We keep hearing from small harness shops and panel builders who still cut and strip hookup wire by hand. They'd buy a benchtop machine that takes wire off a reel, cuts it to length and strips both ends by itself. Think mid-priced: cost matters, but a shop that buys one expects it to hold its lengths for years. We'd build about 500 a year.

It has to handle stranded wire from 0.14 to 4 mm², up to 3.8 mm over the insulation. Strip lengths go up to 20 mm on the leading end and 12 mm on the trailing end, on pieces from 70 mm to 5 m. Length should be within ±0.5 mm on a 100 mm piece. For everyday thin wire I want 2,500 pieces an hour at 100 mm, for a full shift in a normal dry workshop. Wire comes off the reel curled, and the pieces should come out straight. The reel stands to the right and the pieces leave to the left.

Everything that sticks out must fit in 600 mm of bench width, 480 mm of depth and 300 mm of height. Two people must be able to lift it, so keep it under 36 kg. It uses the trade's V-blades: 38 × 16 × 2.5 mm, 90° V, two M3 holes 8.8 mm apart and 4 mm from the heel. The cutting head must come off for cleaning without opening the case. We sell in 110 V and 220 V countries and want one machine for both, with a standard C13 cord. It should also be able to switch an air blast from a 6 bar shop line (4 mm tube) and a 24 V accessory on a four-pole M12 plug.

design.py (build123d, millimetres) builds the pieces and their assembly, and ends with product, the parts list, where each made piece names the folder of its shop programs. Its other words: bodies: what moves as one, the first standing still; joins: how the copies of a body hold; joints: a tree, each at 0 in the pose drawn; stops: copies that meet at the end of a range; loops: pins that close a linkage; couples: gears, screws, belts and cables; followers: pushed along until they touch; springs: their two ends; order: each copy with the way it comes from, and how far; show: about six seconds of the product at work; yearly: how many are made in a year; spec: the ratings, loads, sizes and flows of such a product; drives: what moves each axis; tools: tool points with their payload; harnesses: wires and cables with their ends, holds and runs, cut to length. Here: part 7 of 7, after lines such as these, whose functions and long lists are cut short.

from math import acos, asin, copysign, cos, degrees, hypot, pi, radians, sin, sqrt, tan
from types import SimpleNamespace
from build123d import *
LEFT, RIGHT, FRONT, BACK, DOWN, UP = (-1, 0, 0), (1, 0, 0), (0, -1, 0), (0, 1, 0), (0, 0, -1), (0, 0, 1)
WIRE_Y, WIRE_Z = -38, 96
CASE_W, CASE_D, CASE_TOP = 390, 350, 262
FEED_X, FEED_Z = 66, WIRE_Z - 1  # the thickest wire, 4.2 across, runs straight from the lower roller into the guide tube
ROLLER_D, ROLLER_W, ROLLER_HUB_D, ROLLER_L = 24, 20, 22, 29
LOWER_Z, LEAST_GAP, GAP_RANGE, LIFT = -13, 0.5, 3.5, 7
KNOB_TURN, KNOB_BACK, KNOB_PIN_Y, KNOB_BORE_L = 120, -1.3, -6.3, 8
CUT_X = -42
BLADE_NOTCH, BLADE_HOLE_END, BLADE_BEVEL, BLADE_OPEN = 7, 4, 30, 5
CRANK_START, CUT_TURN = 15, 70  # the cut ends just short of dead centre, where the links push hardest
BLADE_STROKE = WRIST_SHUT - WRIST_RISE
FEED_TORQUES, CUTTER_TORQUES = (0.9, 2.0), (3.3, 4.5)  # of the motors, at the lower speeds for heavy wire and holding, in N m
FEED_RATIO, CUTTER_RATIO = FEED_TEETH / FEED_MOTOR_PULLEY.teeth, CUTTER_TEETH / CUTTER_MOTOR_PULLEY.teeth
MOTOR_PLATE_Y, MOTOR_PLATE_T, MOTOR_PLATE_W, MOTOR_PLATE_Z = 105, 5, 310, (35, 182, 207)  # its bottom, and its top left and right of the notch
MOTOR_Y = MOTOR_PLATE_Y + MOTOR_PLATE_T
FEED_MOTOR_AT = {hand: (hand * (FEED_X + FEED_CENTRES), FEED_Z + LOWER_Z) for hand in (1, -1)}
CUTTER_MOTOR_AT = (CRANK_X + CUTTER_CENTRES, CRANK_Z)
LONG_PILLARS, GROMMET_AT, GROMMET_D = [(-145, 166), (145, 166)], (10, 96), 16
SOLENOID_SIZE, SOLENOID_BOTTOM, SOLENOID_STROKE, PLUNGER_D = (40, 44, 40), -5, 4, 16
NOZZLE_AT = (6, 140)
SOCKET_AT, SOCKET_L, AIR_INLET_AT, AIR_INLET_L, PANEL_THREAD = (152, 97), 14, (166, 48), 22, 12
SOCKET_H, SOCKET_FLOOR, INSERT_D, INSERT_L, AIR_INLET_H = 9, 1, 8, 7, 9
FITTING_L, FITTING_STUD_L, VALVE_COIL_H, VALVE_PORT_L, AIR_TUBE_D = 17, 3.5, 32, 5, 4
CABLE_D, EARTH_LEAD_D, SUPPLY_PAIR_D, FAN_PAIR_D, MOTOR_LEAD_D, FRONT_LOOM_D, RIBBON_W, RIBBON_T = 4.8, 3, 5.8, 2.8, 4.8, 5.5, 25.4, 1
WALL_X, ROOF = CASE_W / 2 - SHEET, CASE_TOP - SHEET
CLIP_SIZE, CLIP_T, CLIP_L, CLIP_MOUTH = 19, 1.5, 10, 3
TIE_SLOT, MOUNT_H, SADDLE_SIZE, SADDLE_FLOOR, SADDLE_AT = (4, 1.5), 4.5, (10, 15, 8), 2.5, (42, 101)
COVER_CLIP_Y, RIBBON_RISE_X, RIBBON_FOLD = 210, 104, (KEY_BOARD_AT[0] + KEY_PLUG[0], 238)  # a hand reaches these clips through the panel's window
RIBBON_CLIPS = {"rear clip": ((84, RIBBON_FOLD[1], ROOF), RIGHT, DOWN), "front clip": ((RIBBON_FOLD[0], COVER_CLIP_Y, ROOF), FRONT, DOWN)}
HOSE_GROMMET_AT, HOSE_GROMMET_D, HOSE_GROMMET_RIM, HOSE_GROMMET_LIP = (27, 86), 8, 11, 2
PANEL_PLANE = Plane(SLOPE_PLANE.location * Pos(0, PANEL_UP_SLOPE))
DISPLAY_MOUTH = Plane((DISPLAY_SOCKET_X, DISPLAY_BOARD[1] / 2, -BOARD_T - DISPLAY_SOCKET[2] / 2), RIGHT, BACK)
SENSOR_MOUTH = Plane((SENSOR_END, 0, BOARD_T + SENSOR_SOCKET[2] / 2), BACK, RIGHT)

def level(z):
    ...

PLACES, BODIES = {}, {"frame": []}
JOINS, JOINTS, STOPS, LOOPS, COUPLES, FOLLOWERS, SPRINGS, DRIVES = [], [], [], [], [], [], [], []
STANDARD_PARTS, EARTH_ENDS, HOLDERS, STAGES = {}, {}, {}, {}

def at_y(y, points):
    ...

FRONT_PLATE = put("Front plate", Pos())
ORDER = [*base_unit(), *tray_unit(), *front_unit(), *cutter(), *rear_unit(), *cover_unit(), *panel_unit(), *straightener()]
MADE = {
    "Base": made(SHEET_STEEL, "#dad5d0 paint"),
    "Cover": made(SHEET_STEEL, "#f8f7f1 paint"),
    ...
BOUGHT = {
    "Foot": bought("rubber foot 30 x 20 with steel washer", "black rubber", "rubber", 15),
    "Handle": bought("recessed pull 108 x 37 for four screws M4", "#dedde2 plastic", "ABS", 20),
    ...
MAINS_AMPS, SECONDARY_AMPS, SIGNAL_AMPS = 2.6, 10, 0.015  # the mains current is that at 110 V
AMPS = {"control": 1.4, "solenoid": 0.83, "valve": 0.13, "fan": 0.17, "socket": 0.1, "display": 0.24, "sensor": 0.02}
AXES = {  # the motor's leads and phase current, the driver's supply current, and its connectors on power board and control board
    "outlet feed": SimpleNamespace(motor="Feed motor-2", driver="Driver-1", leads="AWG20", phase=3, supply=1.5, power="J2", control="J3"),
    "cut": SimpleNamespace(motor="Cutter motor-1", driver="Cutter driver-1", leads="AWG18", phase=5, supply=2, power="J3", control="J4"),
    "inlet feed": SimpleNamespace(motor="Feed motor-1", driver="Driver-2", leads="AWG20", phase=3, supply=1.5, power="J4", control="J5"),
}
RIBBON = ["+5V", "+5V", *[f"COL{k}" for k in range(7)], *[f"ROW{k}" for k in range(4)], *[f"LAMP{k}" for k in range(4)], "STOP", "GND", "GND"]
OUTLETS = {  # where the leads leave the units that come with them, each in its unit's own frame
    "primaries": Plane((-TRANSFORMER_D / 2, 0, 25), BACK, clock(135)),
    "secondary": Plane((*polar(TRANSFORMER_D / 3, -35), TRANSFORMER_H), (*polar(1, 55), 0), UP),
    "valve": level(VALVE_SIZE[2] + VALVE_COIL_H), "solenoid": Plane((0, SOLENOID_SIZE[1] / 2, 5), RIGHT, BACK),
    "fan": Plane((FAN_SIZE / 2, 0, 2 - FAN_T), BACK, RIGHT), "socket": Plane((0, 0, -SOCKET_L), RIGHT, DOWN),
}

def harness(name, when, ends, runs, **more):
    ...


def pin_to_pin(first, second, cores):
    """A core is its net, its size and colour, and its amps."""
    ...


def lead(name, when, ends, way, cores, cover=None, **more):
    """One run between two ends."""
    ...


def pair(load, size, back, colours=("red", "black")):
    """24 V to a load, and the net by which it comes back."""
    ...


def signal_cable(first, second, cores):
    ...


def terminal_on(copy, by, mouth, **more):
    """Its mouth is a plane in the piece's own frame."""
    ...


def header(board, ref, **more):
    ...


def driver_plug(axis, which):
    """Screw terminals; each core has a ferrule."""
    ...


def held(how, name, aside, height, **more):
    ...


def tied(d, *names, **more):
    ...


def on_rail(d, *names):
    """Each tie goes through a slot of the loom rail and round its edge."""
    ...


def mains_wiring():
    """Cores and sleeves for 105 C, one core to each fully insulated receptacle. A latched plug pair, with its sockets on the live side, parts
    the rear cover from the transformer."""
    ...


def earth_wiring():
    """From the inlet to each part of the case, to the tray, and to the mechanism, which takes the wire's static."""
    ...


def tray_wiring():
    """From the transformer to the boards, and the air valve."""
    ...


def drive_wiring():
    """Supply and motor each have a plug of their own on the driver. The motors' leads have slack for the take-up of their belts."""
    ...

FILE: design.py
def signal_wiring():
    """To the drivers and the panel. The panel's cables are clipped under the cover through its window, and hang in a loop, so that the panel can
    stand on its rear edge while they are plugged."""
    when, closed, ribbon_z = "rear cover in", STAGES["cover on"], ROOF - CLIP_T - RIBBON_T / 2
    ends = {"control J7": header("Control", "J7"), "display": terminal_on("Display-1", "JST XH 4", DISPLAY_MOUTH)}
    cables = [signal_cable(*ends, [("+5V", "brown", AMPS["display"]), ("GND", "white", AMPS["display"]),
                                   ("RXD", "green", SIGNAL_AMPS), ("TXD", "yellow", SIGNAL_AMPS)])]
    for k, (axis, parts) in enumerate(AXES.items()):
        plugs = {f"control {parts.control}": header("Control", parts.control), f"{axis} driver": driver_plug(axis, "signals")}
        cables.append(signal_cable(*plugs, [("+5V", "brown", 3 * SIGNAL_AMPS), (f"STEP{k}_OUT", "green", SIGNAL_AMPS),
                                            (f"DIR{k}_OUT", "yellow", SIGNAL_AMPS), ("OFF_OUT", "white", SIGNAL_AMPS)]))
        ends |= plugs
    loom = harness(
        "Signal loom", when, ends,
        [["control J3", 60, "foot"], ["control J4", 54, "foot"], ["control J5", 55, "foot"], ["control J7", 70, (74, 210, 75), "foot"],
         {"via": ["foot", 42, "head"], "cover": "spiral"}, ["head", 98, (35, 254, 186), "upper tie 1"],
         ["upper tie 1", 82, (-52, 255, 200), (-68, 264, 204), "outlet feed driver"],
         ["upper tie 1", 118, (-42, 258, 222), (-58, 240, 250), "clip", 120, (-66, 184, 232), (-50, 162, 222), "display"],
         ["head", 92, (50, 246, 198), "cut driver"], ["head", 62, "upper tie 2", 88, (112, 263, 192), (138, 255, 200), (154, 264, 204), "inlet feed driver"]],
        holds={"foot": {"at": (62, 240, 108), "along": UP}, "head": {"at": (62, 240, 150), "along": UP},
               **on_rail(2 * CABLE_D, "upper tie 1"), **on_rail(CABLE_D, "upper tie 2"), "clip": held("by", "display", 0, CLIP_T + CABLE_D / 2, after=closed)},
        cables=cables)
    ribbon = harness(
        "Key ribbon", when, {"control J8": header("Control", "J8", exit=LEFT), "key J1": header("Key", "J1", exit=tuple(PANEL_PLANE.y_dir))},
        [{"via": ["control J8", 229, (RIBBON_RISE_X, 247, 62), (RIBBON_RISE_X, RIBBON_FOLD[1], ribbon_z), "rear clip", 62, (*RIBBON_FOLD, ribbon_z), "front clip",
                  112, *[(RIBBON_FOLD[0], y, z) for y, z in ((196, ribbon_z), (182, 214), (162, 214), (148, 232))], "key J1"], "dressed": True}],
        holds={name: held("by", name, 0, ROOF - ribbon_z, row=tuple(-HOLDERS[name][1].y_dir), after=closed) for name in RIBBON_CLIPS},
        cables=[{"kind": "ribbon 20-way", "from": "control J8", "to": "key J1",
                 "cores": [[net, str(pin), str(pin), "grey", SIGNAL_AMPS] for pin, net in enumerate(RIBBON, 1)]}])
    return [loom, ribbon]


def control_wiring():
    """Home sensor, solenoid, fan and accessory socket."""
    plugged = STAGES["front unit in"]
    front = harness(
        "Front loom", "front unit aside",
        {"sensor": terminal_on("Home sensor-1", "JST PH 3", SENSOR_MOUTH), "control J6": header("Control", "J6", after=plugged),
         "solenoid": terminal_on("Solenoid-1", "lead", OUTLETS["solenoid"]), "control J9": header("Control", "J9", after=plugged)},
        [{"via": ["sensor", 60, "saddle"], "cover": "twisted"},
         {"via": ["solenoid", 94, *at_y(MOTOR_PLATE_Y, [GROMMET_AT]), (20, 120, 98), "saddle"], "cover": "sleeve"},
         {"via": ["saddle", 76, (64, 135, 98), "fork"], "cover": "spiral"}, ["fork", 45, "control J6"], ["fork", 58, "control J9"]],
        holds={"saddle": held("tie", "motor plate", 0, SADDLE_SIZE[2] + FRONT_LOOM_D / 2), "fork": {"at": (66, 178, 88), "along": BACK}},
        wires=[*pin_to_pin("sensor", "control J6", [("+5V", "AWG24 brown", AMPS["sensor"]), ("GND", "AWG24 blue", AMPS["sensor"]),
                                                    ("FLAG", "AWG24 black", SIGNAL_AMPS)]),
               *pin_to_pin("solenoid", "control J9", pair("solenoid", "AWG22", "SOLENOID_OUT", ("red", "violet")))])
    # pins 1 to 4 of the M12 socket are 24 V, output, 0 V and input; its loop lets the rear cover stand 100 off
    accessory = harness(
        "Accessory socket", "rear cover in", {"socket": terminal_on("Accessory socket-1", "lead", OUTLETS["socket"]), "control J12": header("Control", "J12")},
        [{"via": ["socket", 180, (148, 295, 98), (124, 275, 100), (92, 278, 100), (90, 298, 97), (108, 300, 84), "control J12"], "cover": "sleeve"}],
        wires=[[net, f"socket.{pin}", f"control J12.{board_pin}", f"AWG22 {colour}", AMPS["socket"]] for pin, (net, board_pin, colour) in enumerate(
            (("+24V", 1, "brown"), ("SOCKET_OUT", 2, "white"), ("GND", 4, "blue"), ("CONTACT", 3, "black")), 1)])
    fan = lead("Fan", "tray in", {"fan": terminal_on("Fan-1", "lead", OUTLETS["fan"]), "control J11": header("Control", "J11")},
               [42, "fan side", 102, (165, 198, 70), (130, 201, 76)], pair("fan", "AWG24", "GND"), "twisted", holds=tied(FAN_PAIR_D, "fan side"))
    return [front, accessory, fan]


def air_tubes():
    """From the bulkhead union through the valve to the nozzle."""
    def tube(name, when, ends, way, holds):
        first, second = ends
        return harness(name, when, ends, [[first, *way, second]], holds=holds,
                       cables=[{"kind": "blue PU hose 4x2.5", "d": AIR_TUBE_D, "from": first, "to": second}])

    def fitting(number, **more):
        return terminal_on(f"Air fitting-{number}", "fitting", level(FITTING_L), **more)

    plugged, union = STAGES["front unit in"], terminal_on("Air inlet-1", "fitting", Plane((0, 0, -AIR_INLET_L), RIGHT, DOWN))
    grommet = {"by": "Hose grommet-1", "at": at_y(MOTOR_PLATE_Y + MOTOR_PLATE_T / 2, [HOSE_GROMMET_AT])[0], "along": BACK}
    # the first lies in a U along the right side, which rolls back as the rear cover is drawn 100 off
    return [tube("Air in", "tray in", {"valve": fitting(2), "union": union},
                 [114, (168, 316, 82), "valve side", 225, (186, 246, 116), (183, 218, 84), (181, 246, 54), (176, 285, 49)], tied(AIR_TUBE_D, "valve side")),
            tube("Air out", "front unit aside", {"nozzle": fitting(3), "valve": fitting(1, after=plugged)},
                 [115, (9, 54, 138), (20, 70, 108), "grommet", 105, (36, 146, 60), "right floor", 130, (135, 165, 38)],
                 {"grommet": grommet, **tied(AIR_TUBE_D, "right floor", after=plugged)})]


product = {
    "name": "Benchtop wire cutting and stripping machine",
    "yearly": 500,
    "pieces": {**{name: {"folder": name.lower().replace(" ", "_"), **entry} for name, entry in MADE.items()}, **BOUGHT, **STANDARD_PARTS},
    "bodies": BODIES,
    "joins": JOINS,
    "joints": JOINTS,
    "stops": STOPS,
    "loops": LOOPS,
    "couples": COUPLES,
    "followers": FOLLOWERS,
    "springs": SPRINGS,
    "drives": DRIVES,
    # the longest piece of the heaviest wire hangs from the outlet rollers
    "tools": [{"on": "Blade-1", "at": (CUT_X, WIRE_Y, WIRE_Z + BLADE_OPEN), "payload_kg": 0},
              {"on": "Blade-2", "at": (CUT_X, WIRE_Y, WIRE_Z - BLADE_OPEN), "payload_kg": 0.05},
              {"on": "Feed roller-3", "at": (-FEED_X, WIRE_Y, FEED_Z + LOWER_Z + ROLLER_D / 2), "payload_kg": 0.6}],
    # Supplies
    #   220 V AC, 1.3 A or 110 V AC, 2.6 A: inlet, T5 A fuse and main switch in the live core, filter, inrush limiter, voltage selector; 0.75 mm2
    #   the selector puts the transformer's primaries (brown to grey, violet to blue) in series or in parallel
    #   earth: inlet to the stud of the rear cover, and on to the filter and the stud of the base; from there to cover, tray and motor plate; 1.5 mm2
    #   0 V is bonded to the tray by the four plated holes of the power board, so a stray mains core blows the fuse
    #   26 V AC, 10 A: transformer to the rectifier, 2.5 mm2; the same 10 A rms go on to the reservoir of the power board, AWG16 silicone
    #   35 V DC, 5.7 A: through the T10 A fuse of the power board to its converter and the three drivers, AWG16
    #   24 V DC, 1.4 A: converter of the power board to the control board, which makes its own 5 V, AWG20
    # Loads and inputs
    #   outlet feed motor, 3 A: left driver; cutter motor, 5 A: middle driver; inlet feed motor, 3 A: right driver; four leads each
    #   step, direction and enable: grey cables from the control board; the stop key takes the enable from all three
    #   tube solenoid 0.83 A, air valve 0.13 A, fan 0.17 A: their own leads, to 24 V outputs of the control board
    #   home sensor, display and key board at 5 V, accessory socket at 24 V: from the control board
    # Air, 6 bar: blue tubes from the bulkhead union through the valve to the nozzle
    "harnesses": mains_wiring() + earth_wiring() + tray_wiring() + drive_wiring() + signal_wiring() + control_wiring() + air_tubes(),
    "order": ORDER,
    "show": [{"move": {"inlet knob": KNOB_TURN, "outlet knob": KNOB_TURN}, "seconds": 0.6},
             {"move": {"inlet knob": 0, "outlet knob": 0, "inlet gap": 360, "outlet gap": 360,
                       "left thumbscrew": 540, "right thumbscrew": 540}, "seconds": 0.7},
             {"move": {"inlet feed": 100, "fan": 360}, "seconds": 0.4},
             {"move": {"cut": 42, "fan": 720}, "seconds": 0.4},
             {"move": {"inlet feed": -20, "fan": 1080}, "seconds": 0.4},
             {"move": {"cut": 0, "fan": 1350}, "seconds": 0.3},
             {"move": {"inlet feed": 720, "outlet feed": 740, "fan": 2250, **{f"straightener roller {k + 1}": 930 for k in range(7)}}, "seconds": 1},
             {"move": {"cut": CUT_TURN, "fan": 2610}, "seconds": 0.4},
             {"move": {"cut": 0, "tube lift": SOLENOID_STROKE, "fan": 2970}, "seconds": 0.4},
             {"move": {"outlet feed": 670, "fan": 3240}, "seconds": 0.3},
             {"move": {"cut": 42, "fan": 3600}, "seconds": 0.4},
             {"move": {"outlet feed": 1080, "fan": 4050}, "seconds": 0.5},
             {"move": {"cut": 0, "tube lift": 0, "fan": 4320}, "seconds": 0.4}],
    "spec": {
        "size": [547, 425, CASE_TOP], "grams": 32000, "volts": 220, "watts": 200,
        # the blades shear 4.5 mm2 of copper with its insulation; the rollers pull the sleeve off, or a snagged wire; it is carried by both handles
        "loads": [{"joint": "upper blade", "newtons": 700}, {"joint": "lower blade", "newtons": 700},
                  {"joint": "inlet feed", "newton_metres": 1}, {"joint": "outlet feed", "newton_metres": 1},
                  {"on": "Entry plate-1", "newtons": 80, "way": LEFT},
                  {"on": "Handle-1", "newtons": 160, "way": UP}, {"on": "Handle-2", "newtons": 160, "way": UP}],
        "work": [{"drive": "cut", "by": "motor", "out": "upper blade", "travel": round(BLADE_STROKE), "newtons": 700,
                  "rated": round(1000 * CUTTER_TORQUES[0] * CUTTER_RATIO, -2)}],
        "flows": [{"of": "air", "bar": 6, "in": (AIR_INLET_AT[0], CASE_D + 7, AIR_INLET_AT[1]), "out": (NOZZLE_AT[0] - 11, WIRE_Y, NOZZLE_AT[1] - 27), "bore": 2}],
        "mates": [*[["Motor plate-1", "NEMA 23 mount", (x, MOTOR_Y, z), BACK] for x, z in FEED_MOTOR_AT.values()],
                  ["Motor plate-1", "NEMA 34 mount", at_y(MOTOR_Y, [CUTTER_MOTOR_AT])[0], BACK],
                  ["Air inlet-1", "push-in 4", at_y(CASE_D + AIR_INLET_H, [AIR_INLET_AT])[0], BACK],
                  ["Accessory socket-1", "M12 female", at_y(CASE_D + SOCKET_FLOOR, [SOCKET_AT])[0], BACK], ["Mains inlet-1", "IEC 60320 C14"]],
    },
}
